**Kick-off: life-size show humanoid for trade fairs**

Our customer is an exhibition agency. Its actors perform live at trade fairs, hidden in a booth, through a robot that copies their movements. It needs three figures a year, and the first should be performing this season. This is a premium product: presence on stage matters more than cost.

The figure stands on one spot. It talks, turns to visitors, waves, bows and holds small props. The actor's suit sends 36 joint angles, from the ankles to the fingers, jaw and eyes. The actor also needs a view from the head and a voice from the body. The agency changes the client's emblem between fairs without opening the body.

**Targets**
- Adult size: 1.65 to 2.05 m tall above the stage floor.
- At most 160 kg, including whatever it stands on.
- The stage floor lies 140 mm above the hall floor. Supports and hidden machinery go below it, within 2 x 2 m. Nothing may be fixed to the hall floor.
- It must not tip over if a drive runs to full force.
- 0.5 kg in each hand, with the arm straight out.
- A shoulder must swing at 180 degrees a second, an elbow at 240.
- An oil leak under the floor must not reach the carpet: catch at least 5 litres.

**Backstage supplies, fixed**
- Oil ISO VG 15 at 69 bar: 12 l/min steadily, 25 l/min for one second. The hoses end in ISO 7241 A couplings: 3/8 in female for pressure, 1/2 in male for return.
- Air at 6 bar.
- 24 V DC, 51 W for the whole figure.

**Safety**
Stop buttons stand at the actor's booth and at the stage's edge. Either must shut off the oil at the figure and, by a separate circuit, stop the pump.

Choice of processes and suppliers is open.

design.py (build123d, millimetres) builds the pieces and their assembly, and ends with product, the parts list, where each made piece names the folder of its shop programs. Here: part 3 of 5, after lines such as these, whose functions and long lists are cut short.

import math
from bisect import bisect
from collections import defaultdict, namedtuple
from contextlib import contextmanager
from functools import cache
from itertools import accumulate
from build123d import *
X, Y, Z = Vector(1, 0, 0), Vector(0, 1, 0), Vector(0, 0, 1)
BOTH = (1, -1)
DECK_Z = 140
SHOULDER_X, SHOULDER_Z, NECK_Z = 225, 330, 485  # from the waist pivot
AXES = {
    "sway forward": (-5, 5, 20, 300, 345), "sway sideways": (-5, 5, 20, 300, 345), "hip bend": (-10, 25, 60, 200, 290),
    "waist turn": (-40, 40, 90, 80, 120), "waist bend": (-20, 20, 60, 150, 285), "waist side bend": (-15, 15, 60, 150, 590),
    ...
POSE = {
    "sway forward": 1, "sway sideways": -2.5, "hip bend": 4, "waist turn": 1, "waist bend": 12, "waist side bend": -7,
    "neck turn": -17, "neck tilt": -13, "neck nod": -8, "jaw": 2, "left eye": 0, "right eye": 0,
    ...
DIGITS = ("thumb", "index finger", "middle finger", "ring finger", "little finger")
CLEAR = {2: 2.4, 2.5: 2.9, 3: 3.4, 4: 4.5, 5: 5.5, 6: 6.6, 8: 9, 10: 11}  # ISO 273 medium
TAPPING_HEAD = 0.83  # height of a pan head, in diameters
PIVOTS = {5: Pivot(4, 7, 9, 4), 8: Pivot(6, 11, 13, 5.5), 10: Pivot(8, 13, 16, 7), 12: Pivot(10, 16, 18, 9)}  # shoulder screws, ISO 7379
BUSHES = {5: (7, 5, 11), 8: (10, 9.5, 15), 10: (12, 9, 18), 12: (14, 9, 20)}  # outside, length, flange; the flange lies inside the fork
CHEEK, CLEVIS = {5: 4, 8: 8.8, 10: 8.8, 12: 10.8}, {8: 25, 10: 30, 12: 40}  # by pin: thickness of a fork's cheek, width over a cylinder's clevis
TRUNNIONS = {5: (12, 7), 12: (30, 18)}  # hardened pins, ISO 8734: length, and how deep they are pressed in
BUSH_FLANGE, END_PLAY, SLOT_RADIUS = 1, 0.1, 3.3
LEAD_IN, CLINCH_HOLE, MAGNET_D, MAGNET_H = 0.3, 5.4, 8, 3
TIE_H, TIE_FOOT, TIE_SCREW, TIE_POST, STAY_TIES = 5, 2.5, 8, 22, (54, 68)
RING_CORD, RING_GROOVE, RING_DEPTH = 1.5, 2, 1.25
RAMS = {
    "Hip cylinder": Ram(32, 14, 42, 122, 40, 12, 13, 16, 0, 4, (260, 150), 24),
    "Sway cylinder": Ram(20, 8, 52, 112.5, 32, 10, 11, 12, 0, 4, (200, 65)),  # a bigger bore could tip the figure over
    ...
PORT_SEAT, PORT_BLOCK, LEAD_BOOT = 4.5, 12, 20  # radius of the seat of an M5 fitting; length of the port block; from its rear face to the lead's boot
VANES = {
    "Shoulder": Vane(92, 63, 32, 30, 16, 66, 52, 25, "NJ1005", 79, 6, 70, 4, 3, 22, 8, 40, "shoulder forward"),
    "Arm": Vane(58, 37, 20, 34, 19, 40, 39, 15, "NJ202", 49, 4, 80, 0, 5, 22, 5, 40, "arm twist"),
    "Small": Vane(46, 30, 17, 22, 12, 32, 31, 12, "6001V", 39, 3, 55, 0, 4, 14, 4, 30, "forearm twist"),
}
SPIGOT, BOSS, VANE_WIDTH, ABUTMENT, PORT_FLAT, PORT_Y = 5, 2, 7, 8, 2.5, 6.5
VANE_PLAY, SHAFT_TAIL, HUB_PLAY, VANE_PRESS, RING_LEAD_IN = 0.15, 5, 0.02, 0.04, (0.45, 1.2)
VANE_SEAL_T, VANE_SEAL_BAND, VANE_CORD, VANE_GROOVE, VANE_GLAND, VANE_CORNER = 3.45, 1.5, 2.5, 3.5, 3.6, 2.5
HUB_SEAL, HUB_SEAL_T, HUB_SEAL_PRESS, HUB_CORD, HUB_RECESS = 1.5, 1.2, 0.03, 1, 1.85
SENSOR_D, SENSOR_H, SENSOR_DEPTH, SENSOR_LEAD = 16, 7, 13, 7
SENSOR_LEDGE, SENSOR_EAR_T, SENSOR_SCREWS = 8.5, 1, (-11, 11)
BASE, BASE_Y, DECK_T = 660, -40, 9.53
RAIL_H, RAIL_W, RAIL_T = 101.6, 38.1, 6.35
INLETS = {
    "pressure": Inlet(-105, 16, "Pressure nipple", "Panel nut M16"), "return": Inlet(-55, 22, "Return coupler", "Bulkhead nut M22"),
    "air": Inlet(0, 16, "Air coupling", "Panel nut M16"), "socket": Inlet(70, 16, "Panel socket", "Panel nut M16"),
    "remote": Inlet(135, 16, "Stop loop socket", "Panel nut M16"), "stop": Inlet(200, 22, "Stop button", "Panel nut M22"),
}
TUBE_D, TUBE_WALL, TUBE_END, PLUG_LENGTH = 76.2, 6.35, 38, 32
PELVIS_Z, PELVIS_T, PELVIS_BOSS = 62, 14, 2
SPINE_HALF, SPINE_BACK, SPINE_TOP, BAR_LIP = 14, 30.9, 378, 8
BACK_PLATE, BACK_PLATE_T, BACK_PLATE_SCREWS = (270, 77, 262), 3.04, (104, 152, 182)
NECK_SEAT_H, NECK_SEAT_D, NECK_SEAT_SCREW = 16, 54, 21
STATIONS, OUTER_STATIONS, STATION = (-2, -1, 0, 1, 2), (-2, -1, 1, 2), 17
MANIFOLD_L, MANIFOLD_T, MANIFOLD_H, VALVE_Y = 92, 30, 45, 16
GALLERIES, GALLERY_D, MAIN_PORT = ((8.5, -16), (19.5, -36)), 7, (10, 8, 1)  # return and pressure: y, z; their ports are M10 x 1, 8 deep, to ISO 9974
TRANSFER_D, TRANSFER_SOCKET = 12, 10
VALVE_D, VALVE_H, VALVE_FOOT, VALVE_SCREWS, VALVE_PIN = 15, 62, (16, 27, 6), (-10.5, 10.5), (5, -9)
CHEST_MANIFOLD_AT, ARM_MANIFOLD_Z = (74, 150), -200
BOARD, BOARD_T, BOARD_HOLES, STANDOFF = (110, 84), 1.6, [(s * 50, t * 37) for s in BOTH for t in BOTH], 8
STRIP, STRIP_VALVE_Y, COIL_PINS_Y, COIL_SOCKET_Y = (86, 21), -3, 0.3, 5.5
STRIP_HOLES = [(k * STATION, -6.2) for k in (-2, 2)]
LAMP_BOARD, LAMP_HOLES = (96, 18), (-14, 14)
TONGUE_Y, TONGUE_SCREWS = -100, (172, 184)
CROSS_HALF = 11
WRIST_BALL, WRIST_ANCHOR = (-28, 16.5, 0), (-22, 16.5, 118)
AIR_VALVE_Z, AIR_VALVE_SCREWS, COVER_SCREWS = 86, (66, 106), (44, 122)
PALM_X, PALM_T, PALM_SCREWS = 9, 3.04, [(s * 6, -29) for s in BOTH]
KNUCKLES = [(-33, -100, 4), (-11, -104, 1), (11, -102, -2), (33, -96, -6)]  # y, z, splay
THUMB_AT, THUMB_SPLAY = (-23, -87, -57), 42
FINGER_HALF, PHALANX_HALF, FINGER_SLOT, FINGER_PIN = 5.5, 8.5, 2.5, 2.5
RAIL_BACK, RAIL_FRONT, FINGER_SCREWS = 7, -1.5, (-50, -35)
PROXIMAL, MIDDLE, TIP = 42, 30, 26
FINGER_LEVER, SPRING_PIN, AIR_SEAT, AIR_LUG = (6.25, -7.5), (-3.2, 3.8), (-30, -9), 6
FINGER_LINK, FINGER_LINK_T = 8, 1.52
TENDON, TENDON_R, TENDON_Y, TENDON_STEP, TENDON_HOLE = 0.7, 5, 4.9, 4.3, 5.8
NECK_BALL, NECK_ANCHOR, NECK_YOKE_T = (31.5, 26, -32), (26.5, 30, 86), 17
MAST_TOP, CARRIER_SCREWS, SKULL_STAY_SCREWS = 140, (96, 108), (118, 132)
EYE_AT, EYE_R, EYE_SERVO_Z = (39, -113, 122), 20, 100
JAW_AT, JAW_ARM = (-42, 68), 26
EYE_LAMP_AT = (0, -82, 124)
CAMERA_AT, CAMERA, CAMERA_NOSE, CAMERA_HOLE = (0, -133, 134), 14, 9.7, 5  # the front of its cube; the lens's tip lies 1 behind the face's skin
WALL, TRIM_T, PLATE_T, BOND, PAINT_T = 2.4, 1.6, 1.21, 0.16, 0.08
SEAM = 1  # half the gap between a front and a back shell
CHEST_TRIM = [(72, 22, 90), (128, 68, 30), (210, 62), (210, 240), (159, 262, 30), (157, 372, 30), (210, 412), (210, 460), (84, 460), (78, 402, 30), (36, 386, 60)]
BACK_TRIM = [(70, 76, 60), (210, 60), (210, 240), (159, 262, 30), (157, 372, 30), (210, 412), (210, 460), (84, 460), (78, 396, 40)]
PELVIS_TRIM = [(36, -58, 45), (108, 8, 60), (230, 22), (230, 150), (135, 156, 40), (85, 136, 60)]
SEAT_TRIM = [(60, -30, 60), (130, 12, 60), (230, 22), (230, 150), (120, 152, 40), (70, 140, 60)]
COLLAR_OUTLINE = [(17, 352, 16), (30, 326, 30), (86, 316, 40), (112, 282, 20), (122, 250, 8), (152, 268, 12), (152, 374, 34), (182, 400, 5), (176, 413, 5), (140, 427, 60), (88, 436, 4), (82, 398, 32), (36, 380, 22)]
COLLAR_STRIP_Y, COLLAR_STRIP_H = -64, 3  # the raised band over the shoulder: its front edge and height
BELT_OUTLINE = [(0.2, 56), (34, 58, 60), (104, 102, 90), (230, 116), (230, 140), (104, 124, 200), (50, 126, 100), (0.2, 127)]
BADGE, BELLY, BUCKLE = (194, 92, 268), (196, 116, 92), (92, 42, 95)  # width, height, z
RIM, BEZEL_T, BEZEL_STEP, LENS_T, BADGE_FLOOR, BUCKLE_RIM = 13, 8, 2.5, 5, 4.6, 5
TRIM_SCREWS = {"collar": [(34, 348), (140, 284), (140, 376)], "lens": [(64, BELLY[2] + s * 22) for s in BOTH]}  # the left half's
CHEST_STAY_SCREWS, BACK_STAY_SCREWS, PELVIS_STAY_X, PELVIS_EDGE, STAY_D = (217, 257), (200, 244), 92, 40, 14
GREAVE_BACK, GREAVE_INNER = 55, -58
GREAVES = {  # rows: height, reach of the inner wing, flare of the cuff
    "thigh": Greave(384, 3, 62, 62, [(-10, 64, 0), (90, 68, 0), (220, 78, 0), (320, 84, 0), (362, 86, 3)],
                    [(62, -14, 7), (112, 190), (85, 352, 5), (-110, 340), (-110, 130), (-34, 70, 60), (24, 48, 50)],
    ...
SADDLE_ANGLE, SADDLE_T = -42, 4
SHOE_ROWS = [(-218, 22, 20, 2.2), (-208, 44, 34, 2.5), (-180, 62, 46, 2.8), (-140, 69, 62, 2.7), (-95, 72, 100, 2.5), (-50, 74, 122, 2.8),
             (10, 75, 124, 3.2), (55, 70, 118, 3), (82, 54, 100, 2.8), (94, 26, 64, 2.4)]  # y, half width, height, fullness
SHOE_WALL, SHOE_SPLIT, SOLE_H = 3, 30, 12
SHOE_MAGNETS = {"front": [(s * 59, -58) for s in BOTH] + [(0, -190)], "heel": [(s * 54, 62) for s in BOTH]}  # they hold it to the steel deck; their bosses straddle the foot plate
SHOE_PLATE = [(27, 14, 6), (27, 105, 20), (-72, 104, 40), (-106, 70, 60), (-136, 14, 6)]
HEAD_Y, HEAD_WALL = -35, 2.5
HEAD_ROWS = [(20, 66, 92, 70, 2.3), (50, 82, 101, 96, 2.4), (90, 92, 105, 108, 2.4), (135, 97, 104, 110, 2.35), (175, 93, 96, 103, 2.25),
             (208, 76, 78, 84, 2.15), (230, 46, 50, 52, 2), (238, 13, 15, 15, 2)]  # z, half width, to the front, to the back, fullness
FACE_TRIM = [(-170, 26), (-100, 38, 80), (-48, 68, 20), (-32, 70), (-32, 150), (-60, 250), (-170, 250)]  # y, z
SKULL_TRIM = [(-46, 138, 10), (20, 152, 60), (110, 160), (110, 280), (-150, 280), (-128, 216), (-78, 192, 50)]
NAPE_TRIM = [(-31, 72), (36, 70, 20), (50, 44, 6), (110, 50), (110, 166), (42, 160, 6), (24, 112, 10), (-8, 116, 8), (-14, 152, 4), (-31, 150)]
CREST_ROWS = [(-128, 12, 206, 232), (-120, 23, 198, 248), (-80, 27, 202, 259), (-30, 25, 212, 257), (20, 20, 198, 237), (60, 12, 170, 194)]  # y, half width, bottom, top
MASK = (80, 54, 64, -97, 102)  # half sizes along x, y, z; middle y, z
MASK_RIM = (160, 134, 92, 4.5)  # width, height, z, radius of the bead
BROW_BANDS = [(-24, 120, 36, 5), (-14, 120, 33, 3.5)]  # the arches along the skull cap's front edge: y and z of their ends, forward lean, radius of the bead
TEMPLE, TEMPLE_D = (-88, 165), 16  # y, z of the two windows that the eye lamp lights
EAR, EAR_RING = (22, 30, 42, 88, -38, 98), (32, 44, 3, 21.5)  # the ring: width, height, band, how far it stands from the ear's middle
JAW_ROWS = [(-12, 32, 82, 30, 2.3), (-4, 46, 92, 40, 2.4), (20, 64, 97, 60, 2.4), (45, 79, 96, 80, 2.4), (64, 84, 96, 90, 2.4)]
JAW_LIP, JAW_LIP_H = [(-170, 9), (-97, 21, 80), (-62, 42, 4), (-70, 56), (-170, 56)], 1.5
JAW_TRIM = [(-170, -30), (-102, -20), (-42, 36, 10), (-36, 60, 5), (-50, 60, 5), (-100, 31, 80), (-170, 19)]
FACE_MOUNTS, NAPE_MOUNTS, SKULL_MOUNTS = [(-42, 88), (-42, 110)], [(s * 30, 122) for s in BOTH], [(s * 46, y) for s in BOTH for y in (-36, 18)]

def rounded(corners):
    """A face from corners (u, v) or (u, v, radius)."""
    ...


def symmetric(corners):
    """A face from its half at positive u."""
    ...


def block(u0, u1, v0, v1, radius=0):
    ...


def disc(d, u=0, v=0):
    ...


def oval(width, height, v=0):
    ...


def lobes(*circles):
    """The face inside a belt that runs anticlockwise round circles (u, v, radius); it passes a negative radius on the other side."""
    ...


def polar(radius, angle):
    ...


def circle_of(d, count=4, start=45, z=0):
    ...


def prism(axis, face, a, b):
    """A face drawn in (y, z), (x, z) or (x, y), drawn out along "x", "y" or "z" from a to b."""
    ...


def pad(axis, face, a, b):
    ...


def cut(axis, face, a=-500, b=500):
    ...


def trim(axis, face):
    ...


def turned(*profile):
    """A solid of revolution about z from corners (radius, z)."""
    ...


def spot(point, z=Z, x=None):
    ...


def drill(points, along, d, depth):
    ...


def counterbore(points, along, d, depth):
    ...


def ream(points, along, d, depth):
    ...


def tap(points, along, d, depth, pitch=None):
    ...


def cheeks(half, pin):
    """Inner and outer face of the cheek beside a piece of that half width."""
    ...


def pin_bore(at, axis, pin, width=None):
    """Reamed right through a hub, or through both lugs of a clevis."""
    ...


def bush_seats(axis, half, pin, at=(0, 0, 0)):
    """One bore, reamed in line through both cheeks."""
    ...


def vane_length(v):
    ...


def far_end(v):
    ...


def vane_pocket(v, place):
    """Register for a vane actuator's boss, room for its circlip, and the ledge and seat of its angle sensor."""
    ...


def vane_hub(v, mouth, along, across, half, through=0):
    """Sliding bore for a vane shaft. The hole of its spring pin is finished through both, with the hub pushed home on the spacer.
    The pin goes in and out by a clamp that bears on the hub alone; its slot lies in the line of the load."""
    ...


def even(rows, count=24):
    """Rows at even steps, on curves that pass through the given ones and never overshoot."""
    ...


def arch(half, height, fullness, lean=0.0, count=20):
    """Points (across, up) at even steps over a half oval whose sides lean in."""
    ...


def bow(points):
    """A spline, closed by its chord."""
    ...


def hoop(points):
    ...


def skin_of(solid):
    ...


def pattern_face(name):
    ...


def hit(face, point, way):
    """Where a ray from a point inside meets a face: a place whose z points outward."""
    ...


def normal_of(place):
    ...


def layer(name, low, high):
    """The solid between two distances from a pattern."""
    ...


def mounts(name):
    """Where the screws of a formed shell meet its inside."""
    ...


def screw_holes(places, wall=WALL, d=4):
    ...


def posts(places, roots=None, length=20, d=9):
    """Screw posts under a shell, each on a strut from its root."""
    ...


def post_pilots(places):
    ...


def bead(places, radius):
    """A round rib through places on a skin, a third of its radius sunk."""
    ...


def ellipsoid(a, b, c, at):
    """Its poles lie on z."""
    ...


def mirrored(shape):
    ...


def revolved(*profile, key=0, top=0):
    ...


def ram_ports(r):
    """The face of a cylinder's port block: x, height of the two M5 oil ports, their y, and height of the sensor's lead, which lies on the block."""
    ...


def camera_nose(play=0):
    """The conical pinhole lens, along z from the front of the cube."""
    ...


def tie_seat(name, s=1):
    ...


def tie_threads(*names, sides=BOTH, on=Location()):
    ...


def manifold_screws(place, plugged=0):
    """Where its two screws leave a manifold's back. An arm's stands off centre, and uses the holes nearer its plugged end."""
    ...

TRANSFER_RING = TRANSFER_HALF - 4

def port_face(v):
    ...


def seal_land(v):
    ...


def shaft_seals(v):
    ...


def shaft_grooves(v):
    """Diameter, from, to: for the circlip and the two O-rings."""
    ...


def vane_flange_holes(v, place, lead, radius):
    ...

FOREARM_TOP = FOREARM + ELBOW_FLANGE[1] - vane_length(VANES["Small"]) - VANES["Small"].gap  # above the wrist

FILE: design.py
@cache
def make_forearm():
    v, (inner, outer), (ax, ay, az), top = VANES["Small"], cheeks(CROSS_HALF, 5), WRIST_ANCHOR, FOREARM_TOP
    half = ay - RAMS["Small cylinder"].width / 2
    with BuildPart() as bone:
        pad("y", rounded([(-8, -8, 7.9), (8, -8, 7.9), (8, 2, 4), (4.4, 11, 8), (8, 24, 8), (8, top - 16, 4), (12, top - 12, 2), (12, top), (-14, top),
                          (ax - 6, az + 6, 6), (ax - 6, az - 6, 5), (-8, az - 8, 4), (-8, 60, 8), (-2, 45, 8), (-2, 16, 8), (-8, 5, 4)]), -outer, outer)
        trim("x", symmetric([(outer, -10), (outer, 32, 6), (half, 42, 10), (half, az + 12, 4), (outer, az + 16, 2), (outer, top)]))
        cut("x", block(-inner, inner, -20, 24, 4))
        bush_seats(Y, CROSS_HALF, 5)
        vane_hub(v, (0, 0, top), -Z, Y, outer)
        pin_bore((ax, 0, az), Y, 5, 2 * half)
        tap([(8, 0, z) for z in AIR_VALVE_SCREWS + COVER_SCREWS], -X, 3, 9)
    return bone.part


@cache
def make_wrist_yoke():
    (inner, outer), (bx, by, bz) = cheeks(CROSS_HALF, 5), WRIST_BALL
    half = by - RAMS["Small cylinder"].width / 2
    with BuildPart() as yoke:
        pad("y", rounded([(PALM_X, -34), (PALM_X, -23), (outer, -23), (outer, 8), (inner, 8), (inner, -17, 4), (-inner, -17, 4), (-inner, 8), (-outer, 8),
                          (bx - 5.5, 5, 5), (bx - 5.5, -4, 5), (-outer, -14, 6), (-outer, -26, 6), (-6, -34, 4)]), -half, half)
        trim("x", symmetric([(half, -40), (half, 8, 4)]))
        ream([(outer, 0, 0)], -X, BUSHES[5][0], outer + 5.5 - bx)
        pin_bore((bx, 0, bz), Y, 5, 2 * half)
        tap([(PALM_X, *p) for p in PALM_SCREWS], -X, 4, 9)
        tie_threads("yoke", sides=[1])
    return yoke.part


# ================================================================ hands
def digit_place(k, s=1):
    """In the hand: x runs along the digit, z out of its back."""
    if k:
        y, z, splay = KNUCKLES[k - 1]
        return spot((s * (PALM_X - RAIL_BACK), y, z), X * s, (0, *polar(1, -90 - splay)))
    return spot((s * THUMB_AT[0], *THUMB_AT[1:]), (0, *polar(1, 180 - THUMB_SPLAY)), (0, *polar(1, -90 - THUMB_SPLAY)))


def palm_holes():
    fingers = [(digit_place(k) * Pos(x, 0, RAIL_BACK)).position for k in range(1, 5) for x in FINGER_SCREWS]
    return [(p.Y, p.Z) for p in fingers + [(digit_place(0) * Pos(x, 0, RAIL_BACK + 3.5)).position for x in FINGER_SCREWS]]


@cache
def make_palm():
    with BuildPart() as palm:
        pad("z", rounded([(16, -23.5, 6), (41, -38, 12), (42, -80, 6), (0, -88, 60), (-41, -84, 6), (-42, -50, 8), (-87, -34, 5), (-61, -2, 5), (-36, -23.5, 10)]), 0, PALM_T)
        drill([(*p, 0) for p in palm_holes()], Z, CLEAR[3], PALM_T)
        drill([(*p, 0) for p in PALM_SCREWS], Z, CLEAR[4], PALM_T)
    return palm.part


THUMB_POST = PALM_X - THUMB_AT[0]


@cache
def make_thumb_post():
    span = (FINGER_SCREWS[1] - FINGER_SCREWS[0]) / 2
    with BuildPart() as post:
        pad("z", symmetric([(span + 5, -FINGER_HALF, 4), (span + 5, THUMB_POST)]), 0, 7)
        drill([(s * span, 0, 7) for s in BOTH], -Z, CLEAR[3], 7)
        tap([(s * span, THUMB_POST, 3.5) for s in BOTH], -Y, 3, 7)
    return post.part


def finger_pins(points, half, running=False):
    ream([(x, half, z) for x, z in points], -Y, FINGER_PIN + 0.1 * running, 2 * half)


def tendon_drum(drum, way):
    """A rebate in one cheek leaves the drum that the middle segment's cable wraps; its swaged end sits behind the hole."""
    cut("y", block(way * 9, way * -12, -10, 10) - drum, TENDON_STEP)
    drill([(way * TENDON_HOLE, TENDON_STEP, 0)], -Y, 1.5, TENDON_STEP - FINGER_SLOT)


@cache
def make_metacarpal():
    (ax, az), r = AIR_SEAT, (RAIL_BACK - RAIL_FRONT) / 2
    with BuildPart() as bone:
        pad("y", lobes((0, 0, 6.2), (-10, RAIL_BACK, 0), (-55, RAIL_BACK - r, r), (-13, RAIL_FRONT - 5, -5)), -FINGER_HALF, FINGER_HALF)
        pad("y", rounded([(ax, 0), (ax, az - 6, 1), (ax + AIR_LUG, az - 6, 1), (ax + AIR_LUG, 0)]), -FINGER_HALF, FINGER_HALF)
        cut("z", block(-10, 20, -FINGER_SLOT, FINGER_SLOT, 2.45))
        tendon_drum(disc(2 * TENDON_R - TENDON), -1)
        finger_pins([(0, 0)], FINGER_HALF, True)
        drill([(ax, 0, az)], X, 6.2, AIR_LUG)
        tap([(x, 0, RAIL_BACK) for x in FINGER_SCREWS], -Z, 3, 2 * r)
    return bone.part


@cache
def make_proximal_finger_segment():
    gap = FINGER_HALF + END_PLAY
    with BuildPart() as bone:
        pad("y", lobes((*FINGER_LEVER, 3.5), (PROXIMAL, 0, 6.5), (30, 3, 6), (14, 3, 6), (0, 0, 6.5)), -PHALANX_HALF, PHALANX_HALF)
        cut("z", block(-20, 60, -gap, gap), -20, 6.5)
        cut("z", block(-20, 14, -gap, gap, 3.3))
        cut("z", block(30, 60, -gap, gap, 3.3))
        finger_pins([(0, 0), FINGER_LEVER, (PROXIMAL, 0)], PHALANX_HALF)
    return bone.part


@cache
def make_middle_finger_segment():
    with BuildPart() as bone:
        pad("y", lobes((MIDDLE, 0, 6.5), (*SPRING_PIN, 3), (0, 0, 6.2)), -FINGER_HALF, FINGER_HALF)
        cut("z", block(-20, 10, -FINGER_SLOT, FINGER_SLOT, 2.45))
        cut("z", block(MIDDLE - 9, 60, -FINGER_SLOT, FINGER_SLOT, 2.45))
        tendon_drum(lobes((0, 0, TENDON_R - TENDON / 2), (*SPRING_PIN, 2.4)), 1)
        finger_pins([SPRING_PIN, (MIDDLE, 0)], FINGER_HALF)
        finger_pins([(0, 0)], FINGER_HALF, True)
    return bone.part


@cache
def make_finger_link():
    with BuildPart() as link:
        pad("z", lobes((0, 0, 2.5), (FINGER_LINK, 0, 2.5)), 0, FINGER_LINK_T)
        ream([(x, 0, FINGER_LINK_T) for x in (0, FINGER_LINK)], -Z, FINGER_PIN + 0.1, FINGER_LINK_T)
    return link.part


@cache
def make_fingertip():
    with BuildPart() as tip:
        pad("y", lobes((4, 0, 7), (TIP - 5, -4, 5)), -7.5, 7.5)
        trim("z", rounded([(-10, -7.5), (TIP, -7, 6), (TIP, 7, 6), (-10, 7.5)]))
        cut("y", lobes((0, 0, 6.7), (-10, 0, 10)))
        pad("y", lobes((-2, 0, 4), (8, 0, 4)), 0.05 - FINGER_SLOT, FINGER_SLOT - 0.05)
        cut("y", disc(FINGER_PIN + 0.1))
    return tip.part


# ================================================================ neck
NECK_VANE_PLACE = spot((0, 0, SPINE_TOP + NECK_SEAT_H), Z, Y)


def make_neck_seat():
    v, top = VANES["Small"], SPINE_TOP + NECK_SEAT_H
    with BuildPart() as seat:
        pad("z", disc(NECK_SEAT_D), SPINE_TOP, top)
        vane_pocket(v, NECK_VANE_PLACE)
        vane_flange_holes(v, NECK_VANE_PLACE, X, NECK_SEAT_D / 2)
        drill([(0, s * NECK_SEAT_SCREW, top) for s in BOTH], -Z, CLEAR[5], NECK_SEAT_H)
        counterbore([(0, s * NECK_SEAT_SCREW, top) for s in BOTH], -Z, 9.5, 6)
    return seat.part


def make_neck_yoke():
    v, (inner, outer), (bx, by, bz) = VANES["Small"], cheeks(CROSS_HALF, 5), NECK_BALL
    low, end = SPINE_TOP + NECK_SEAT_H + vane_length(v) + v.gap - NECK_Z, bx - RAMS["Small cylinder"].width / 2
    with BuildPart() as yoke:
        pad("z", symmetric([(16, -16, 6), (16, by - 7, 7), (end, by - 6), (end, by + 6)]), low, low + NECK_YOKE_T)
        for s in BOTH:
            pad("y", lobes((0, 0, 8), (-8, low + NECK_YOKE_T, 0), (8, low + NECK_YOKE_T, 0)), s * inner, s * outer)
        pin_bore((0, by, bz), X, 5, 2 * end)
        bush_seats(Y, CROSS_HALF, 5)
        vane_hub(v, (0, 0, low), Z, X, 16, NECK_YOKE_T)
    return yoke.part


def make_head_mast():
    (inner, outer), (ax, ay, az) = cheeks(CROSS_HALF, 5), NECK_ANCHOR
    half = ax - RAMS["Small cylinder"].width / 2
    with BuildPart() as mast:
        pad("x", rounded([(-8, -8, 7.9), (8, -8, 7.9), (8, az - 9, 7), (ay + 6, az - 6, 5), (ay + 6, az + 6, 5), (8, az + 14, 7), (8, MAST_TOP), (-8, MAST_TOP)]), -half, half)
        trim("y", symmetric([(outer, -10), (outer, 30, 6), (9, 42, 10), (9, az - 16, 7), (half, az - 7), (half, az + 7), (10, az + 16, 7), (10, MAST_TOP, 3)]))
        cut("y", block(-inner, inner, -20, 22, 4))
        bush_seats(X, CROSS_HALF, 5)
        pin_bore((0, ay, az), X, 5, 2 * half)
        tap([(0, -8, z) for z in CARRIER_SCREWS], Y, 4, 16)
        tap([(0, 8, z) for z in SKULL_STAY_SCREWS], -Y, 4, 16)
    return mast.part


# ================================================================ skin: trunk
def belly_window():
    return oval(BELLY[0] - 4 * RIM, BELLY[1] - 4 * RIM, BELLY[2])


@cache
def trim_screws(name, sides=BOTH):
    return [hit(pattern_face("chest"), (s * x, 0, z), -Y) for s in sides for x, z in TRIM_SCREWS[name]]


def formed_shell(name, outline, y0, y1):
    """Vacuum-formed sheet, cut off at the seam, routed to its trim line and drilled."""
    with BuildPart() as shell:
        add(layer(name, 0, WALL))
        add(prism("y", outline, y0, y1), mode=Mode.INTERSECT)
        if name == "chest":
            cut("y", belly_window())
            screw_holes(trim_screws("collar") + trim_screws("lens"), d=CLEAR[3])
        screw_holes(mounts(name))
        if name in GREAVES:
            screw_holes(plate_screws(name), d=CLEAR[3])
    return shell.part


def make_chest_shell():
    return formed_shell("chest", symmetric(CHEST_TRIM), -200, -SEAM)


def make_back_shell():
    return formed_shell("back", symmetric(BACK_TRIM), SEAM, 200)


def make_pelvis_shell():
    return formed_shell("pelvis", symmetric(PELVIS_TRIM), -200, -SEAM)


def make_seat_shell():
    return formed_shell("seat", symmetric(SEAT_TRIM), SEAM, 200)


def applique(name, outline, thickness):
    """A patch that lies on the outside of a shell."""
    add(layer(name, WALL + BOND, WALL + BOND + thickness) & prism("y", outline, -200, -2))


@cache
def make_left_collar_plate():
    with BuildPart() as plate:
        applique("chest", rounded(COLLAR_OUTLINE), TRIM_T + COLLAR_STRIP_H)
        add(layer("chest", WALL + BOND + TRIM_T, WALL + BOND + TRIM_T + 2 * COLLAR_STRIP_H) - prism("z", block(0, 220, COLLAR_STRIP_Y, 20), 370, 460), mode=Mode.SUBTRACT)
        screw_holes(trim_screws("collar", (1,)), WALL + BOND + TRIM_T, CLEAR[3])
    return plate.part


def make_right_collar_plate():
    return mirrored(make_left_collar_plate())


@cache
def make_left_belt_plate():
    with BuildPart() as plate:
        applique("pelvis", rounded(BELT_OUTLINE), 3)
        cut("y", oval(BUCKLE[0] + 1, BUCKLE[1] + 1, BUCKLE[2]))
    return plate.part


def make_right_belt_plate():
    return mirrored(make_left_belt_plate())


def bezel(width, height, z, rim):
    """Its crown stands on a lower step."""
    with BuildPart() as ring:
        applique("chest", oval(width, height, z), BEZEL_T)
        add(layer("chest", WALL + BEZEL_T - BEZEL_STEP, WALL + BEZEL_T + 2) - prism("y", oval(width - 2 * BEZEL_STEP, height - 2 * BEZEL_STEP, z), -200, -2), mode=Mode.SUBTRACT)
        cut("y", oval(width - 2 * rim, height - 2 * rim, z))
    return ring.part


def badge_holes(places):
    """Two of a shell's screws also hold its badge, which is changed for each client"""
    for place in places:
        counterbore([(place * Pos(0, 0, BADGE_FLOOR + 5)).position], -normal_of(place), 7.4, 5)
    screw_holes(places, BADGE_FLOOR)


def make_badge_bezel():
    return bezel(*BADGE, 9)


def make_chest_badge():
    with BuildPart() as badge:
        applique("chest", oval(BADGE[0] - 18.6, BADGE[1] - 18.6, BADGE[2]), 5)
        badge_holes(mounts("chest")[1::2])
    return badge.part


def make_belly_bezel():
    return bezel(*BELLY, RIM)


def make_belly_lens():
    with BuildPart() as lens:
        applique("chest", oval(BELLY[0] - 2 * RIM - 0.6, BELLY[1] - 2 * RIM - 0.6, BELLY[2]), LENS_T)
        screw_holes(trim_screws("lens"), WALL + BOND + LENS_T, CLEAR[3])
        add([prism("y", disc(2.5, x, BELLY[2] - 8 + z), -200, 0) for x in range(-21, 22, 7) for z in (-14, -7, 0, 7, 14)], mode=Mode.SUBTRACT)  # sound holes
    return lens.part


def make_buckle_badge():
    with BuildPart() as badge:
        applique("pelvis", oval(*BUCKLE), 6.5)
        add(layer("pelvis", WALL + 5, WALL + 8) & prism("y", oval(BUCKLE[0] - 2 * BUCKLE_RIM, BUCKLE[1] - 2 * BUCKLE_RIM, BUCKLE[2]), -200, -2), mode=Mode.SUBTRACT)
        badge_holes(mounts("pelvis")[1::2])
    return badge.part


SPEAKER_AT, BELLY_LAMP_AT = (0, -118, BELLY[2] - 10), (0, -112, BELLY[2] + 34)


def make_chest_stay():
    front = -SPINE_BACK
    with BuildPart() as stay:
        pad("y", block(-14, 14, 200, 266, 4), front - 8, front)
        pad("x", rounded([(front - 4, 200), (TONGUE_Y + 12, 200, 6), (TONGUE_Y + 12, 166), (TONGUE_Y, 166), (TONGUE_Y, 191), (TONGUE_Y - 10, 191), (TONGUE_Y - 10, 210, 4), (front - 4, 210)]), -10, 10)
        posts(mounts("chest"), [root for s in BOTH for root in ((s * 4, TONGUE_Y - 1, 202), (s * 7, front - 4, 236))], 22, STAY_D)
        post_pilots(mounts("chest"))
        drill([(0, front - 8, z) for z in CHEST_STAY_SCREWS], Y, CLEAR[5], 8)
        drill([(0, TONGUE_Y, z) for z in TONGUE_SCREWS], Y, 2.8, 12)
    return stay.part


def make_speaker_bracket():
    """Hangs from the chest stay, and carries the loudspeaker and the belly lamp"""
    with BuildPart() as bracket:
        pad("y", block(-10, 10, 112, 190, 3), TONGUE_Y - 8, TONGUE_Y)
        pad("y", block(-20, 20, BELLY_LAMP_AT[2] - 6, BELLY_LAMP_AT[2] + 6, 3), TONGUE_Y - 8, TONGUE_Y)
        for x in LAMP_HOLES:
            pad("y", disc(7, x, BELLY_LAMP_AT[2]), BELLY_LAMP_AT[1], TONGUE_Y - 4)
        pad("y", disc(64, 0, SPEAKER_AT[2]), SPEAKER_AT[1], TONGUE_Y)
        cut("y", disc(57.3, 0, SPEAKER_AT[2]), SPEAKER_AT[1], SPEAKER_AT[1] + 3)
        cut("y", disc(52, 0, SPEAKER_AT[2]))
        drill([(0, TONGUE_Y - 8, z) for z in TONGUE_SCREWS], Y, 4, 8)
        drill([(x, BELLY_LAMP_AT[1], BELLY_LAMP_AT[2]) for x in LAMP_HOLES], Y, 2.3, 12)
    return bracket.part


def make_back_stay():
    back = SPINE_BACK + BACK_PLATE_T
    with BuildPart() as stay:
        pad("y", block(-11, 11, 192, 262, 4), back, back + 8)
        pad("y", block(-8, 8, 213, 232, 4), back, 80)
        pad("y", block(-9, 9, 206, 239, 4), 77, 95)
        for place in [spot((s * 7.5, y, 224), X * s, -Z) for s in BOTH for y in STAY_TIES] + [spot((0, back + 7.5, 257), Y, -Z)]:  # tie bridges
            add(place * prism("y", block(-5, 5, 0, TIE_H) - block(-3, 3, 1, 3.2), -4.5, 4.5))
        posts(mounts("back"), [(s * 2, 86, z) for s in BOTH for z in (216, 229)], 22, STAY_D)
        post_pilots(mounts("back"))
        drill([(0, back + 8, z) for z in BACK_STAY_SCREWS], -Y, CLEAR[5], 8)
    return stay.part

def hip_stay(name, way, x0, x1, places):
    z, edge = PELVIS_Z + PELVIS_T / 2, way * PELVIS_EDGE
    with BuildPart() as stay:
        pad("y", block(x0, x1, z - 7, z + 7, 3), edge, edge + way * 10)
        posts(places, [(p.position.X * 0.94, edge + way * 6, z + (2 if p.position.Z > z else -2)) for p in places])
        post_pilots(places)
        drill([(x, edge + way * 10, z) for x in hip_stay_screws(name) if x0 < x < x1], Y * -way, CLEAR[5], 10)
    return stay.part


def hip_stay_screws(name):
    return [s * x for s in BOTH for x in ((PELVIS_STAY_X,) if name == "pelvis" else (PELVIS_STAY_X, PELVIS_STAY_X + 44))]


def make_pelvis_stay():
    return hip_stay("pelvis", -1, -124, 124, mounts("pelvis"))


@cache
def make_left_seat_stay():
    return hip_stay("seat", 1, 84, 144, mounts("seat")[:2])


def make_right_seat_stay():
    return mirrored(make_left_seat_stay())


# ================================================================ skin: legs
def greave_place(name, s):
    return Pos(0, 0, GREAVES[name].z) * Rot(0, s * GREAVES[name].lean, 0)


def on_front(g, u, z, out=0):
    """The place on a leg shell's round front that lies u along its plate from the middle."""
    way = Vector(*polar(1, math.degrees(u / (g.radius + WALL + BOND + PLATE_T / 2)) - 90))
    return spot(way * (g.radius + out) + Z * z, way)


def on_flank(g, out=0):
    """x runs back along the flank, y up, z outward."""
    way = Vector(*polar(1, g.flank - 90))
    return spot(way * (g.radius + out), way, Vector(*polar(1, g.flank)))


def side_plate_holes(corners):
    low, high = min(corners, key=lambda c: c[1]), max(corners, key=lambda c: c[1])
    middle = [sum(c[k] for c in corners) / len(corners) for k in (0, 1)]
    return [(round(0.45 * middle[0] + 0.55 * c[0]), round(0.45 * middle[1] + 0.55 * c[1])) for c in (low, high)]


def plate_screws(name):
    g = GREAVES[name]
    return [on_front(g, *p) for p in g.rivets] + [on_flank(g) * Pos(*p) for corners in g.side_plates for p in side_plate_holes(corners)]


@cache
def make_left_thigh_shell():
    return formed_shell("thigh", rounded(GREAVES["thigh"].trim), -100, GREAVE_BACK - 2)


def make_right_thigh_shell():
    return mirrored(make_left_thigh_shell())


@cache
def make_left_shin_shell():
    return formed_shell("shin", rounded(GREAVES["shin"].trim), -100, GREAVE_BACK - 2)


def make_right_shin_shell():
    return mirrored(make_left_shin_shell())


@cache
def oval_plate(name):
    """Sheet, cut flat and rolled to the front of a left leg shell."""
    g = GREAVES[name]
    outline = rounded(g.plate).outer_wire().positions([k / 120 for k in range(120)])
    edge = Face.make_surface_from_curves(*(hoop([on_front(g, p.X, p.Y, out).position for p in outline]).edge() for out in (0, 6)))
    roll = Face.extrude(Edge.make_circle(g.radius + WALL + BOND, start_angle=190, end_angle=350), Z * 400)
    with BuildPart() as plate:
        add(Solid.thicken(min(roll.split(edge, Keep.ALL), key=lambda face: face.area), PLATE_T, -Y))
        screw_holes([on_front(g, *p, WALL + BOND) for p in g.rivets], PLATE_T, 3.4)
        screw_holes([on_front(g, 0, z, WALL + BOND) for z in g.mounts], PLATE_T)
    return plate.part


def make_left_thigh_plate():
    return oval_plate("thigh")


def make_right_thigh_plate():
    return mirrored(oval_plate("thigh"))


def make_left_shin_plate():
    return oval_plate("shin")


def make_right_shin_plate():
    return mirrored(oval_plate("shin"))


def side_plate(corners):
    with BuildPart() as plate:
        pad("z", rounded(corners), 0, PLATE_T)
        drill([(*p, PLATE_T) for p in side_plate_holes(corners)], -Z, 3.4, PLATE_T)
    return plate.part


def make_thigh_side_plate():
    return side_plate(GREAVES["thigh"].side_plates[0])


def make_upper_calf_plate():
    return side_plate(GREAVES["shin"].side_plates[0])


def make_lower_calf_plate():
    return side_plate(GREAVES["shin"].side_plates[1])


def saddle_screws(name, s=1):
    """On the leg tube's skin."""
    way = Vector(*polar(1, s * SADDLE_ANGLE - 90))
    return [spot(way * TUBE_D / 2 + Z * (GREAVES[name].z + z), way) for z in GREAVES[name].mounts]


@cache
def saddle(name):
    """Holds a leg shell off its tube"""
    g, places = GREAVES[name], [greave_place(name, 1) * place for place in mounts(name)]
    low, high = g.z + g.mounts[0] - 14, g.z + g.mounts[1] + 14
    with BuildPart() as piece:
        pad("z", disc(TUBE_D + 2 * SADDLE_T), low, high)
        trim("z", rounded([(0, 0), (-60, 12), (-60, -60), (36, -60)]))
        posts(places, length=34)
        cut("z", disc(TUBE_D), 0, 900)
        post_pilots(places)
        screw_holes(saddle_screws(name), SADDLE_T, CLEAR[5])
    return piece.part


def make_left_thigh_saddle():
    return saddle("thigh")


def make_right_thigh_saddle():
    return mirrored(saddle("thigh"))


def make_left_shin_saddle():
    return saddle("shin")


def make_right_shin_saddle():
    return mirrored(saddle("shin"))


@cache
def shoe_body(wall):
    rows, (toe, *_), (heel, *_) = even(SHOE_ROWS, 30), SHOE_ROWS[0], SHOE_ROWS[-1]
    return Solid.make_loft([bow([(x, y + wall * (toe + heel - 2 * y) / (heel - toe), z - 2 - wall) for x, z in arch(half - wall, height + 2 - 0.3 * wall, fullness)])
                            for y, half, height, fullness in rows])


def shoe_half(name, y0, y1):
    rows = even(SHOE_ROWS, 30)
    sole = Face(hoop([(s * (half + 3), y + 3 * (y - SHOE_ROWS[5][0]) / 150) for s in BOTH for y, half, *_ in rows[::s]]))
    with BuildPart() as shoe:
        add(shoe_body(0))
        pad("z", sole, -1, SOLE_H)
        add(shoe_body(SHOE_WALL), mode=Mode.SUBTRACT)
        trim("x", block(y0, y1, 0, 200))
        cut("z", block(-53, 53, -50, 72, 36), 50, 200)
        cut("z", block(-20, 20, -166, -148, 8), 30, 200)  # slot in the toe cap
        for x, y in SHOE_MAGNETS[name]:
            pad("z", block(-6.5, 6.5, y - 26, y + 6.5, 4) if x == 0 else block(min(x - 6.5, 1.22 * x), max(x + 6.5, 1.22 * x), y - 6, y + 6, 3), 0, 11)
        counterbore([(x, y, 0) for x, y in SHOE_MAGNETS[name]], Z, MAGNET_D + 0.2, MAGNET_H)
    return shoe.part


def make_shoe_front():
    return shoe_half("front", -300, SHOE_SPLIT - 0.2)


def make_shoe_heel():
    return shoe_half("heel", SHOE_SPLIT + 0.2, 200)


@cache
def make_left_shoe_plate():
    with BuildPart() as plate:
        add(layer("shoe", BOND, BOND + TRIM_T))
        add(prism("x", rounded(SHOE_PLATE), 0, 100), mode=Mode.INTERSECT)
    return plate.part


def make_right_shoe_plate():
    return mirrored(make_left_shoe_plate())


COVER_ROWS = [(26, 24, 20, 2.4), (50, 33, 27, 2.6), (120, 38, 29, 2.6), (170, 36, 29, 2.5), (200, 30, 27, 2.3)]
COVER_TOP = 180  # it ends below the elbow cylinder of a fully bent arm
COVER_X, COVER_RIB, COVER_RIBS, COVER_RIB_Z = 12, 2.5, (-45, -18, 18, 45), range(38, COVER_TOP, 15)  # the ribs fan out at these angles


def make_forearm_cover():
    outer, inner = (Solid.make_loft([bow([(COVER_X - wall + x, y, z) for y, x in arch(half - wall, depth, fullness)]) for z, half, depth, fullness in even(COVER_ROWS, 12)]) for wall in (0, 2.2))
    with BuildPart() as cover:
        add(outer)
        for angle in COVER_RIBS:
            add(bead([hit(skin_of(outer), (COVER_X, 0, z), Vector(*polar(1, angle))) for z in COVER_RIB_Z], COVER_RIB))
        trim("y", rounded([(COVER_X + 4, 46, 14), (COVER_X + 18, 30), (60, 30), (60, COVER_TOP), (COVER_X + 16, COVER_TOP), (COVER_X + 9, 160, 30)]))
        add(inner, mode=Mode.SUBTRACT)
        for z in COVER_SCREWS:
            add(prism("x", disc(10, 0, z), 8, hit(skin_of(outer), (0, 0, z), X).position.X - 1.3))
        counterbore([(45, 0, z) for z in COVER_SCREWS], -X, 6.4, 34)
        drill([(11, 0, z) for z in COVER_SCREWS], -X, CLEAR[3], 3)
    return cover.part


# ================================================================ skin: head
def egg(rows, grow):
    """A closed loft up z, grown or shrunk all round; its seam lies at the back."""
    rows, wires = even(rows, 18), []
    for k, (z, half, front, back, fullness) in enumerate(rows):
        a, b = rows[max(k - 1, 0)], rows[min(k + 1, len(rows) - 1)]
        slope = math.atan2(a[1] - b[1], b[0] - a[0])
        out, up = grow * math.cos(slope), grow * math.sin(slope)
        ahead = [(-x, HEAD_Y - y, z + up) for x, y in arch(half + out, front + out, fullness, count=12)]
        behind = [(x, HEAD_Y + y, z + up) for x, y in arch(half + out, back + out, fullness, count=12)]
        wires.append(hoop(behind[6:-1] + ahead[:-1] + behind[:6]))
    return Solid.make_loft(wires)


@cache
def head_body(grow):
    return egg(HEAD_ROWS, grow)


SKULL_LIFT = 2  # the skull cap laps over the face


@cache
def head_mounts(name):
    if name == "skull":
        return [hit(skin_of(head_body(SKULL_LIFT)), (x, y, 150), Z) for x, y in SKULL_MOUNTS]
    inside = skin_of(head_body(-HEAD_WALL))
    if name == "nape":
        return [hit(inside, (x, 0, z), Y) for x, z in NAPE_MOUNTS]
    return [hit(inside, (0, y, z), X * s) for s in BOTH for y, z in FACE_MOUNTS]


def temples():
    return [hit(skin_of(head_body(0)), (0, *TEMPLE), X * s) for s in BOTH]


def make_face_shell():
    (a, b, c, y, z), (wide, high, middle, radius) = MASK, MASK_RIM
    rim = [(x * wide / 2, HEAD_Y, middle + up * high / 2) for x, up, _ in circle_of(2, 24, -82.5)]
    with BuildPart() as face:
        add(head_body(0))
        add(bead([hit(skin_of(head_body(0)), p, -Y) for p in rim], radius))  # from the mouth round cheeks and brow
        add(ellipsoid(a, b, c, (0, y, z)))  # the mask round eyes and muzzle
        add(ellipsoid(15, 12, 24, (0, y - b + 7, z - 10)))  # nose
        add(head_body(-HEAD_WALL), mode=Mode.SUBTRACT)
        trim("x", rounded(FACE_TRIM))
        for s in BOTH:
            eye = Vector(s * EYE_AT[0], *EYE_AT[1:])
            add(spot(eye, (s * 0.25, -1, 0)) * turned((0, 0), (EYE_R + 3, 0), (EYE_R + 1, 9), (15.5, 16), (24, 22), (34, 38), (0, 38)), mode=Mode.SUBTRACT)
        cut("y", disc(CAMERA_HOLE, 0, CAMERA_AT[2]), -200, -100)  # the camera looks out over 70 degrees
        add(spot(CAMERA_AT, -Y) * camera_nose(1), mode=Mode.SUBTRACT)
        screw_holes(head_mounts("face"), HEAD_WALL)
        add([place * prism("z", disc(TEMPLE_D + 0.2), -2 * HEAD_WALL, 2) for place in temples()], mode=Mode.SUBTRACT)
    return face.part


@cache
def make_temple_lens():
    r = TEMPLE_D / 2
    return revolved((0, -HEAD_WALL), (r, -HEAD_WALL), (r, 0), (r + 2, 0), (r + 2, 3, 2), (0, 3))


def make_skull():
    outer, inner = (Solid.make_loft([bow([(x, y + wall * (1 if y < -100 else -1 if y > 40 else 0), low - wall + z) for x, z in arch(half + 6 - wall, high - low, 3, 0.15, 12)])
                                     for y, half, low, high in even(CREST_ROWS, 16)]) for wall in (0, 3))
    with BuildPart() as skull:
        add(head_body(SKULL_LIFT + HEAD_WALL))
        for *ends, lean, radius in BROW_BANDS:
            add(bead([hit(skin_of(head_body(SKULL_LIFT + HEAD_WALL)), (0, *ends), Vector(*polar(1, a)).rotate(Axis.X, 90 + lean)) for a in range(0, 181, 15)], radius))
        trim("x", rounded(SKULL_TRIM))
        add(outer)  # crest
        add(inner & prism("y", block(-50, 50, 212, 300), -104, 20), mode=Mode.SUBTRACT)
        add(head_body(SKULL_LIFT), mode=Mode.SUBTRACT)
        cut("y", disc(12, 0, 222), -140, -120)  # socket in the crest's brow
        screw_holes(head_mounts("skull"), HEAD_WALL)
    return skull.part


def make_nape():
    with BuildPart() as nape:
        add(head_body(0))
        trim("x", rounded(NAPE_TRIM))
        add(head_body(-HEAD_WALL), mode=Mode.SUBTRACT)
        screw_holes(head_mounts("nape"), HEAD_WALL)
    return nape.part


def ear_magnets(s):
    """On the heads of the face's screws, so that the ear pulls off them"""
    return [place * Pos(0, 0, HEAD_WALL + TAPPING_HEAD * 3.5) for place in head_mounts("face") if place.position.X * s > 0]


@cache
def make_left_ear():
    (a, b, c, *at), (wide, high, band, proud) = EAR, EAR_RING
    with BuildPart() as ear:
        add(ellipsoid(a, b, c, at))
        pad("x", Pos(*at[1:]) * (Rot(0, 0, 90) * (oval(high, wide) - oval(high - 2 * band, wide - 2 * band))), at[0], at[0] + proud)
        add(ellipsoid(a - 3, b - 5, c - 5, at) - [place * prism("z", disc(MAGNET_D + 4), -1.5, 30) for place in ear_magnets(1)], mode=Mode.SUBTRACT)
        add(head_body(BOND), mode=Mode.SUBTRACT)
        add([place * prism("z", disc(MAGNET_D + 0.2), -2, MAGNET_H) for place in ear_magnets(1)], mode=Mode.SUBTRACT)
    return ear.part


def make_right_ear():
    return mirrored(make_left_ear())


def horn_screws(x):
    return [(x, JAW_AT[0] + s * 7, JAW_AT[1]) for s in BOTH]


def make_jaw():
    with BuildPart() as jaw:
        add(egg(JAW_ROWS, 0))
        add(egg(JAW_ROWS, JAW_LIP_H) & prism("x", rounded(JAW_LIP), -100, 100))
        add(egg(JAW_ROWS, -HEAD_WALL), mode=Mode.SUBTRACT)
        trim("x", rounded(JAW_TRIM))
        for s in BOTH:  # arms up to the hinge
            pad("x", lobes((*JAW_AT, 11), (-113.5, 14, 8)), s * JAW_ARM, s * (JAW_ARM + 5.8))
        drill(horn_screws(JAW_ARM + 5.8), -X, CLEAR[3], 6)
        drill([(-JAW_ARM - 5.8, *JAW_AT)], X, 5.2, 6)
    return jaw.part


def make_eyeball():
    with BuildPart() as eye:
        Sphere(EYE_R, rotation=(0, 0, 90))
        trim("x", block(-30, 7, -16, 16))
        pad("z", disc(10), EYE_SERVO_Z - EYE_AT[2] + 0.5, -10)
        cut("y", disc(9), -30, -EYE_R + 1.5)  # pupil
        cut("z", disc(4.8), -30, EYE_SERVO_Z - EYE_AT[2] + 4)  # servo spline
    return eye.part


def eye_servo_place(s):
    return spot((s * EYE_AT[0], EYE_AT[1], EYE_SERVO_Z), Z, X * -s)


JAW_SERVO_PLACE = spot((JAW_ARM - 5, *JAW_AT), X, -Y)


def make_face_carrier():
    """Holds servos, camera, eye lamps and the face on the head mast"""
    shelf, (jy, jz) = EYE_SERVO_Z - 11, JAW_AT
    with BuildPart() as carrier:
        pad("y", block(-12, 12, shelf - 5, 120, 3), -16, -8)
        pad("z", symmetric([(53, -121, 6), (53, -98, 6), (24, -88, 6), (24, -16), (12, -12)]), shelf - 6, shelf)
        pad("x", block(jy - 40, jy + 20, jz - 15, shelf - 1, 3), JAW_ARM - 22, JAW_ARM - 15)
        cut("x", block(jy - 30.3, jy + 10.3, jz - 10.3, jz + 10.3), 0, 20)
        pad("x", block(jy - 8, jy + 8, jz - 8, shelf - 1, 4), -JAW_ARM + 0.1, -18)
        pad("y", block(-20, 20, shelf - 1, EYE_LAMP_AT[2] + 6, 3), EYE_LAMP_AT[1] + 4, EYE_LAMP_AT[1] + 10)
        for x in LAMP_HOLES:
            pad("y", disc(7, x, EYE_LAMP_AT[2]), EYE_LAMP_AT[1], EYE_LAMP_AT[1] + 5)
        pad("x", rounded([(-106, shelf - 1), (CAMERA_AT[1] + CAMERA, CAMERA_AT[2] - CAMERA / 2), (CAMERA_AT[1] + 1, CAMERA_AT[2] - CAMERA / 2), (CAMERA_AT[1] + 1, 112, 6), (-121, shelf - 1)]), -CAMERA / 2, CAMERA / 2)
        posts(head_mounts("face"), [(s * 16, y, shelf - 1) for s in BOTH for y in (-56, -30)])
        post_pilots(head_mounts("face"))
        for s in BOTH:
            add(eye_servo_place(s) * prism("z", block(-6.3, 17.3, -6.3, 6.3), -30, 0), mode=Mode.SUBTRACT)
            drill([(eye_servo_place(s) * Pos(x, 0, -11)).position for x in (-8.5, 19.5)], -Z, 1.7, 6)
        drill([(JAW_SERVO_PLACE * Pos(x, y, -10)).position for x in (-14, 34) for y in (-5, 5)], -X, 2.3, 7)
        drill([(-JAW_ARM + 0.1, jy, jz)], X, 5, 8)  # brass insert
        drill([(x, EYE_LAMP_AT[1], EYE_LAMP_AT[2]) for x in LAMP_HOLES], Y, 2.3, 10)
        drill([(0, -16, z) for z in CARRIER_SCREWS], Y, CLEAR[4], 8)
        counterbore([(0, CAMERA_AT[1], z) for z in CARRIER_SCREWS], Y, 8, 68)  # way for the screws and their key
    return carrier.part


def make_skull_stay():
    places = head_mounts("skull") + head_mounts("nape")
    with BuildPart() as stay:
        pad("y", block(-12, 12, SKULL_STAY_SCREWS[0] - 7, 166, 4), 8, 16)
        pad("y", block(-14, 14, MAST_TOP + 2, 168, 4), -6, 22)
        posts(places, [(s * 7, y, 160) for s in BOTH for y in (1, 15)] + [(s * 7, 16, 149) for s in BOTH])
        post_pilots(places)
        drill([(0, 16, z) for z in SKULL_STAY_SCREWS], -Y, CLEAR[4], 8)
    return stay.part


# ================================================================ the figure, link by link, in its order of assembly
FRAME = {"base": Pos(0, 0, DECK_Z)}
PLACES, BODIES = defaultdict(list), defaultdict(list, base=[])
JOINTS, LOOPS, COUPLES, SPRINGS, CABLES, JOINS, DRIVES, TOOLS, STEPS = [], [], [], [], [], [], [], [], [[]]
PORTS, SENSORS, UNITS, TIES = {}, {}, {}, {}  # where hoses and leads end or are held: copy, link, place


def point(body, p):
    return tuple((FRAME[body] * Pos(Vector(p))).position)


def heading(body, way):
    return tuple((FRAME[body] * Pos(Vector(way).normalized())).position - FRAME[body].position)


def copy(piece, body, place=Location()):
    PLACES[piece].append(FRAME[body] * place)
    BODIES[body].append(f"{piece}-{len(PLACES[piece])}")
    return BODIES[body][-1]


def step(copies, body, way):
    """way: where they come from, or a list of moves from their place outward."""
    if isinstance(way, list):
        STEPS[-1].append({"put": copies, "path": [tuple(Vector(heading(body, move)) * move.length) for move in way]})
    else:
        STEPS[-1].append({"put": copies, "from": heading(body, way), "travel": 120})


def put(piece, body, way, place=Location(), join=None):
    name = copy(piece, body, place)
    step([name], body, way)
    if join:
        JOINS.append([name, *join])
    return name


def screws(piece, body, places, way=None):
    return [put(piece, body, way or normal_of(p), spot(p, way) if way else p) for p in places]


@contextmanager
def group(name, body, way):
    STEPS.append([])
    yield
    steps = STEPS.pop()
    STEPS[-1].append({"group": name, "steps": steps})
    step(["@" + name], body, way)


def kind_of(joint):
    name = joint.removeprefix("left ").removeprefix("right ")
    return "digit" if name in DIGITS else name


def hinge(name, on, moves, at, axis, angle=None, base=Location()):
    angle = POSE[name] if angle is None else angle
    FRAME[moves] = FRAME[on] * base * Pos(Vector(at)) * Location((0, 0, 0), tuple(axis), angle)
    JOINTS.append({"name": name, "type": "hinge", "on": on, "moves": moves, "at": point(moves, (0, 0, 0)), "axis": heading(moves, axis)})
    if kind_of(name) in AXES:
        JOINTS[-1]["range"] = [end - angle for end in AXES[kind_of(name)][:2]]


def drive(joint, fixed, moving, **more):
    speed, rated, peak = AXES[kind_of(joint)][2:]
    DRIVES.append({"joint": joint, "by": [fixed, moving], "rated": rated, "peak": peak, "speed": speed, **more})


def bushes(fork, body, axis, half, pin, mouth, at=(0, 0, 0), sides=BOTH):
    """They come in by the fork's mouth, and are drawn outward into its cheeks."""
    for s in sides:
        put(f"Flanged bush {pin}", body, [axis * -s * BUSHES[pin][1], mouth * 120], spot(Vector(at) + axis * s * cheeks(half, pin)[0], axis * -s), (fork, "press"))


def pivot_screw(body, at, way, pin, length=None):
    """at: the middle of its shoulder."""
    length = length or CLEVIS[pin]
    put(f"Shoulder screw {pin}x{length}, thread lock", body, way, spot(Vector(at) - way * length / 2, way))


def pivot_bolt(body, at, way, pin, length=None):
    length = length or CLEVIS[pin]
    pivot_screw(body, at, way, pin, length)
    screws(f"Lock nut M{PIVOTS[pin].thread}", body, [Vector(at) - way * length / 2], -way)


def hinge_bolt(body, way, half, pin, at=(0, 0, 0)):
    pivot_bolt(body, at, way, pin, round(2 * (cheeks(half, pin)[1] + END_PLAY)))


def dowels(d, length, tight, body, points, way, depth):
    """They are pressed that deep into a face, and stand out of it along way."""
    for p in points:
        put(f"Dowel {d}x{length}", body, way, spot(Vector(p) - way * depth, way), (tight, "press"))


def trunnions(cross, body, axis, half, pin, at=(0, 0, 0)):
    length, depth = TRUNNIONS[pin]
    for s in BOTH:
        put(f"Pivot pin {pin}x{length}", body, axis * s, spot(Vector(at) + axis * s * (half - depth), axis * s), (cross, "press"))


def ram_bodies(name, on, a, moves, b, pin, ports, closed, stroke, ball=False):
    """Hangs a barrel and a rod between a pin of one link and a pin of another."""
    rear, front, axis = Vector(point(on, a)), Vector(point(moves, b)), Vector(heading(on, pin))
    along = (front - rear).normalized()
    up = along.cross(axis) * math.copysign(1, along.cross(axis).dot(Vector(heading(on, ports))))
    barrel, rod, length = f"{name} barrel", f"{name} rod", (front - rear).length
    FRAME[barrel], FRAME[rod] = spot(rear, up, along), spot(front, up, along)
    JOINTS.append({"name": f"{name} cylinder pivot", "type": "ball" if ball else "hinge", "on": on, "moves": barrel, "at": tuple(rear), "axis": tuple(along if ball else axis)})
    JOINTS.append({"name": f"{name} stroke", "type": "slide", "on": barrel, "moves": rod, "at": tuple(front), "axis": tuple(along), "range": [closed - length, closed + stroke - length]})
    LOOPS.append({"between": [rod, moves], "at": tuple(front), "axis": heading(moves, pin) if ball else tuple(axis), **({"type": "ball"} if ball else {})})
    return barrel, rod


def cylinder(kind, joint, on, a, moves, b, pin, ports, way=None, **more):
    """A servo cylinder between two pins. It comes from the side of its ports, unless way names another."""
    r = RAMS[kind]
    barrel, rod = ram_bodies(joint, on, a, moves, b, pin, ports, r.closed, r.stroke, bool(r.ball))
    parts = [copy(f"{kind} barrel", barrel), copy(f"{kind} rod", rod)]
    parts += [copy(f"{kind} ball", body, spot(p, pin)) for body, p in ((on, a), (moves, b)) if r.ball]
    step(parts, *((on, way) if way else (barrel, Z)))
    drive(joint, *parts[:2], **more)
    x, port_z, port_y, lead_z = ram_ports(r)
    PORTS[joint] = (parts[0], barrel, spot((x, 0, port_z), -X, Y), 2 * port_y)
    SENSORS[joint] = (parts[0], barrel, spot((x + LEAD_BOOT, 0, lead_z), -X, Y))
    return (on, a, pin, r.pin), (moves, b, pin, r.pin)


def o_ring(seat, body, place):
    STEPS[-1].append({"put": [copy(f"O-ring {seat - 2 * RING_DEPTH:g}", body, place)], "in_place": "opened"})


def vane_actuator(size, joint, on, place, moves):
    v, out = VANES[size], normal_of(place)
    turning = FRAME[moves].inverse() * FRAME[on] * place * Rot(0, 0, POSE[joint] * Vector(JOINTS[-1]["axis"]).dot(Vector(heading(on, out))))
    far, outward = far_end(v), -Plane(turning).x_dir
    sensor = put("Angle sensor", on, out, place * Pos(0, 0, -SENSOR_DEPTH))
    screws("Cap screw M2x5", on, [place * Pos(x, 0, SENSOR_EAR_T - SENSOR_LEDGE) for x in SENSOR_SCREWS])
    with group(f"{joint} actuator", on, out):
        shaft = put(f"{size} vane shaft", moves, out, turning)
        blade = put(f"{size} vane", moves, outward, turning, (shaft, "press"))
        put(f"{size} vane cord", moves, outward, turning)
        put(f"{size} vane seal", moves, outward, turning * spot((0, VANE_SEAL_T / 2, 0), -Y, X))
        with group(f"{joint} stator", on, out):
            housing = put(f"{size} stator", on, out, place * far if joint == "right shoulder forward" else place)  # end for end, its stops suit the right arm
            put(f"{size} abutment seal", on, out, place)
        for end, way, z in zip((Location(), far), (-out, out), shaft_seals(v)):
            o_ring(seal_land(v), moves, turning * Pos(0, 0, z))
            with group(f"{joint} {'front' if way == out else 'rear'} plate", on, way):
                plate, ring = put(f"{size} end plate", on, way, place * end), v.plate + VANE_PLAY - HUB_SEAL_T
                o_ring(v.spigot, on, place * end * Pos(0, 0, v.plate - SPIGOT / 2))
                put(f"O-ring {v.hub - 2 * HUB_CORD}x{HUB_CORD}", on, -way, place * end * Pos(0, 0, (v.plate - HUB_RECESS + ring) / 2))
                put(f"{size} hub seal", on, -way, place * end * Pos(0, 0, ring), (plate, "press"))
            rings = [copy(f"Bearing {v.bearing} outer ring", on, place * end * Pos(0, 0, -BOSS)), copy(f"Bearing {v.bearing} inner ring", moves, turning * end * Pos(0, 0, -BOSS))]
            step(rings, on, way)
            JOINS.extend([[rings[0], plate, "press"], [rings[1], shaft, "press"]])
        STEPS[-1].append({"put": [copy(f"Circlip {v.shaft}", moves, turning * Pos(0, 0, shaft_grooves(v)[0][1]))], "in_place": "opened"})
        put("Sensor magnet", moves, -normal_of(turning), turning * Pos(0, 0, -SHAFT_TAIL), (shaft, "glue"))
    screws(f"Cap screw M{v.bolt}x{v.bolt_length}", on, [place * Pos(p) for p in circle_of(v.circle, z=vane_length(v) - v.sunk)])
    put(f"{size} bearing spacer", moves, normal_of(turning), turning * Pos(0, 0, vane_length(v) + BOSS))
    drive(joint, housing, blade)
    PORTS[joint] = (housing, on, place * spot((port_face(v), 0, vane_length(v) / 2), X, Y), 2 * PORT_Y)
    SENSORS[joint] = (sensor, on, place * Pos(0, 0, -SENSOR_LEAD))
    pin = turning * spot((0, v.pin_length / 2, vane_length(v) + v.gap + v.grip / 2), Y, Z)
    return lambda hub: JOINS.append([put(f"Spring pin {v.pin}x{v.pin_length}", moves, normal_of(pin), pin, (shaft, "press")), hub, "press"])


def valve_island(name, piece, body, place, way, plugged=0):
    """A manifold with its servo valves, and the board that plugs into their coils. plugged: the end at which its galleries are shut."""
    plane, coils, on_arm = Plane(place), place * Pos(0, VALVE_Y - STRIP_VALVE_Y, VALVE_H), "arm" in name
    seats = [place * Pos(k * STATION, VALVE_Y) for k in sorted(CHANNELS[name])]
    with group(f"{name} valves", body, way):
        block_copy = put(piece, body, Z, place)
        screws("Port plug", body, [place * spot((plugged * MANIFOLD_L / 2, *p), X * plugged) for p in GALLERIES if plugged])
        screws("Servo valve", body, seats)
        screws("Cap screw M3x12", body, [seat * Pos(0, y, VALVE_FOOT[2]) for seat in seats for y in VALVE_SCREWS])
        strip = put("Coil board", body, plane.z_dir, coils)
        screws("Button screw M3x6", body, [coils * Pos(*p, BOARD_T) for p in STRIP_HOLES])
    screws(f"Cap screw M4x{40 if on_arm else 35}", body, [p + plane.y_dir * MANIFOLD_T for p in manifold_screws(place, plugged * on_arm)], plane.y_dir)
    UNITS[f"{name} manifold"], UNITS[f"{name} coils"] = (block_copy, body, place), (strip, body, coils)


def transfer_tubes():
    for name, (y, z) in zip(("return", "pressure"), GALLERIES):
        place = spot((0, SPINE_BACK - y, CHEST_MANIFOLD_AT[1] + z), X)
        with group(f"{name} transfer tube", "chest", -X):
            put("Transfer tube", "chest", -X, place)
            for s in BOTH:
                o_ring(TRANSFER_D, "chest", place * Pos(0, 0, s * TRANSFER_RING))


def controller(name, body, place):
    screws("Standoff", body, [place * Pos(*p) for p in BOARD_HOLES])
    UNITS[f"{name} controller"] = (put("Controller board", body, normal_of(place), place * Pos(0, 0, STANDOFF)), body, place * Pos(0, 0, STANDOFF))
    screws("Button screw M3x6", body, [place * Pos(*p, STANDOFF + BOARD_T) for p in BOARD_HOLES])


def lamp(name, body, at, way):
    place = spot(at, -Y, X)
    UNITS[name] = (put("Lamp board", body, way, place), body, place)
    screws("Tapping screw 2.9x9.5", body, [place * Pos(x, 0, BOARD_T) for x in LAMP_HOLES])


def tie_mount(name, body, s=1, on=Location()):
    """on: where the piece that has its seat lies in the link."""
    seat = on * tie_seat(name, s)
    TIES[name, s] = (put("Tie mount", body, normal_of(seat), seat * Pos(-TIE_SCREW, 0)), body, seat * Pos(-TIE_SCREW, 0, TIE_H))
    screws("Button screw M3x8", body, [seat * Pos(0, 0, TIE_FOOT)])


def tie_post(name, body, s, seat):
    """The bundle runs along it, on the side of its x."""
    TIES[name, s] = (put("Tie post", body, normal_of(seat), seat), body, seat * spot((6, 0, TIE_POST / 2), X, Z))
    screws("Cap screw M4x30", body, [seat * Pos(0, 0, TIE_POST)])


def shell_screws(body, places, wall=WALL):
    return screws("Tapping screw 3.5x13", body, [p * Pos(0, 0, wall + PAINT_T * (wall == WALL)) for p in places])


def plate_bolts(body, places, thickness, length):
    """Through a plate and the shell under it."""
    screws(f"Button screw M3x{length}", body, [p * Pos(0, 0, WALL + BOND + thickness) for p in places])
    screws("Thin nut M3", body, [p * spot(Z * -BOND, -Z) for p in places])


def inlet(name):
    return spot((INLETS[name].x, BASE_Y + BASE / 2, -DECK_T - RAIL_H / 2), Y, X)
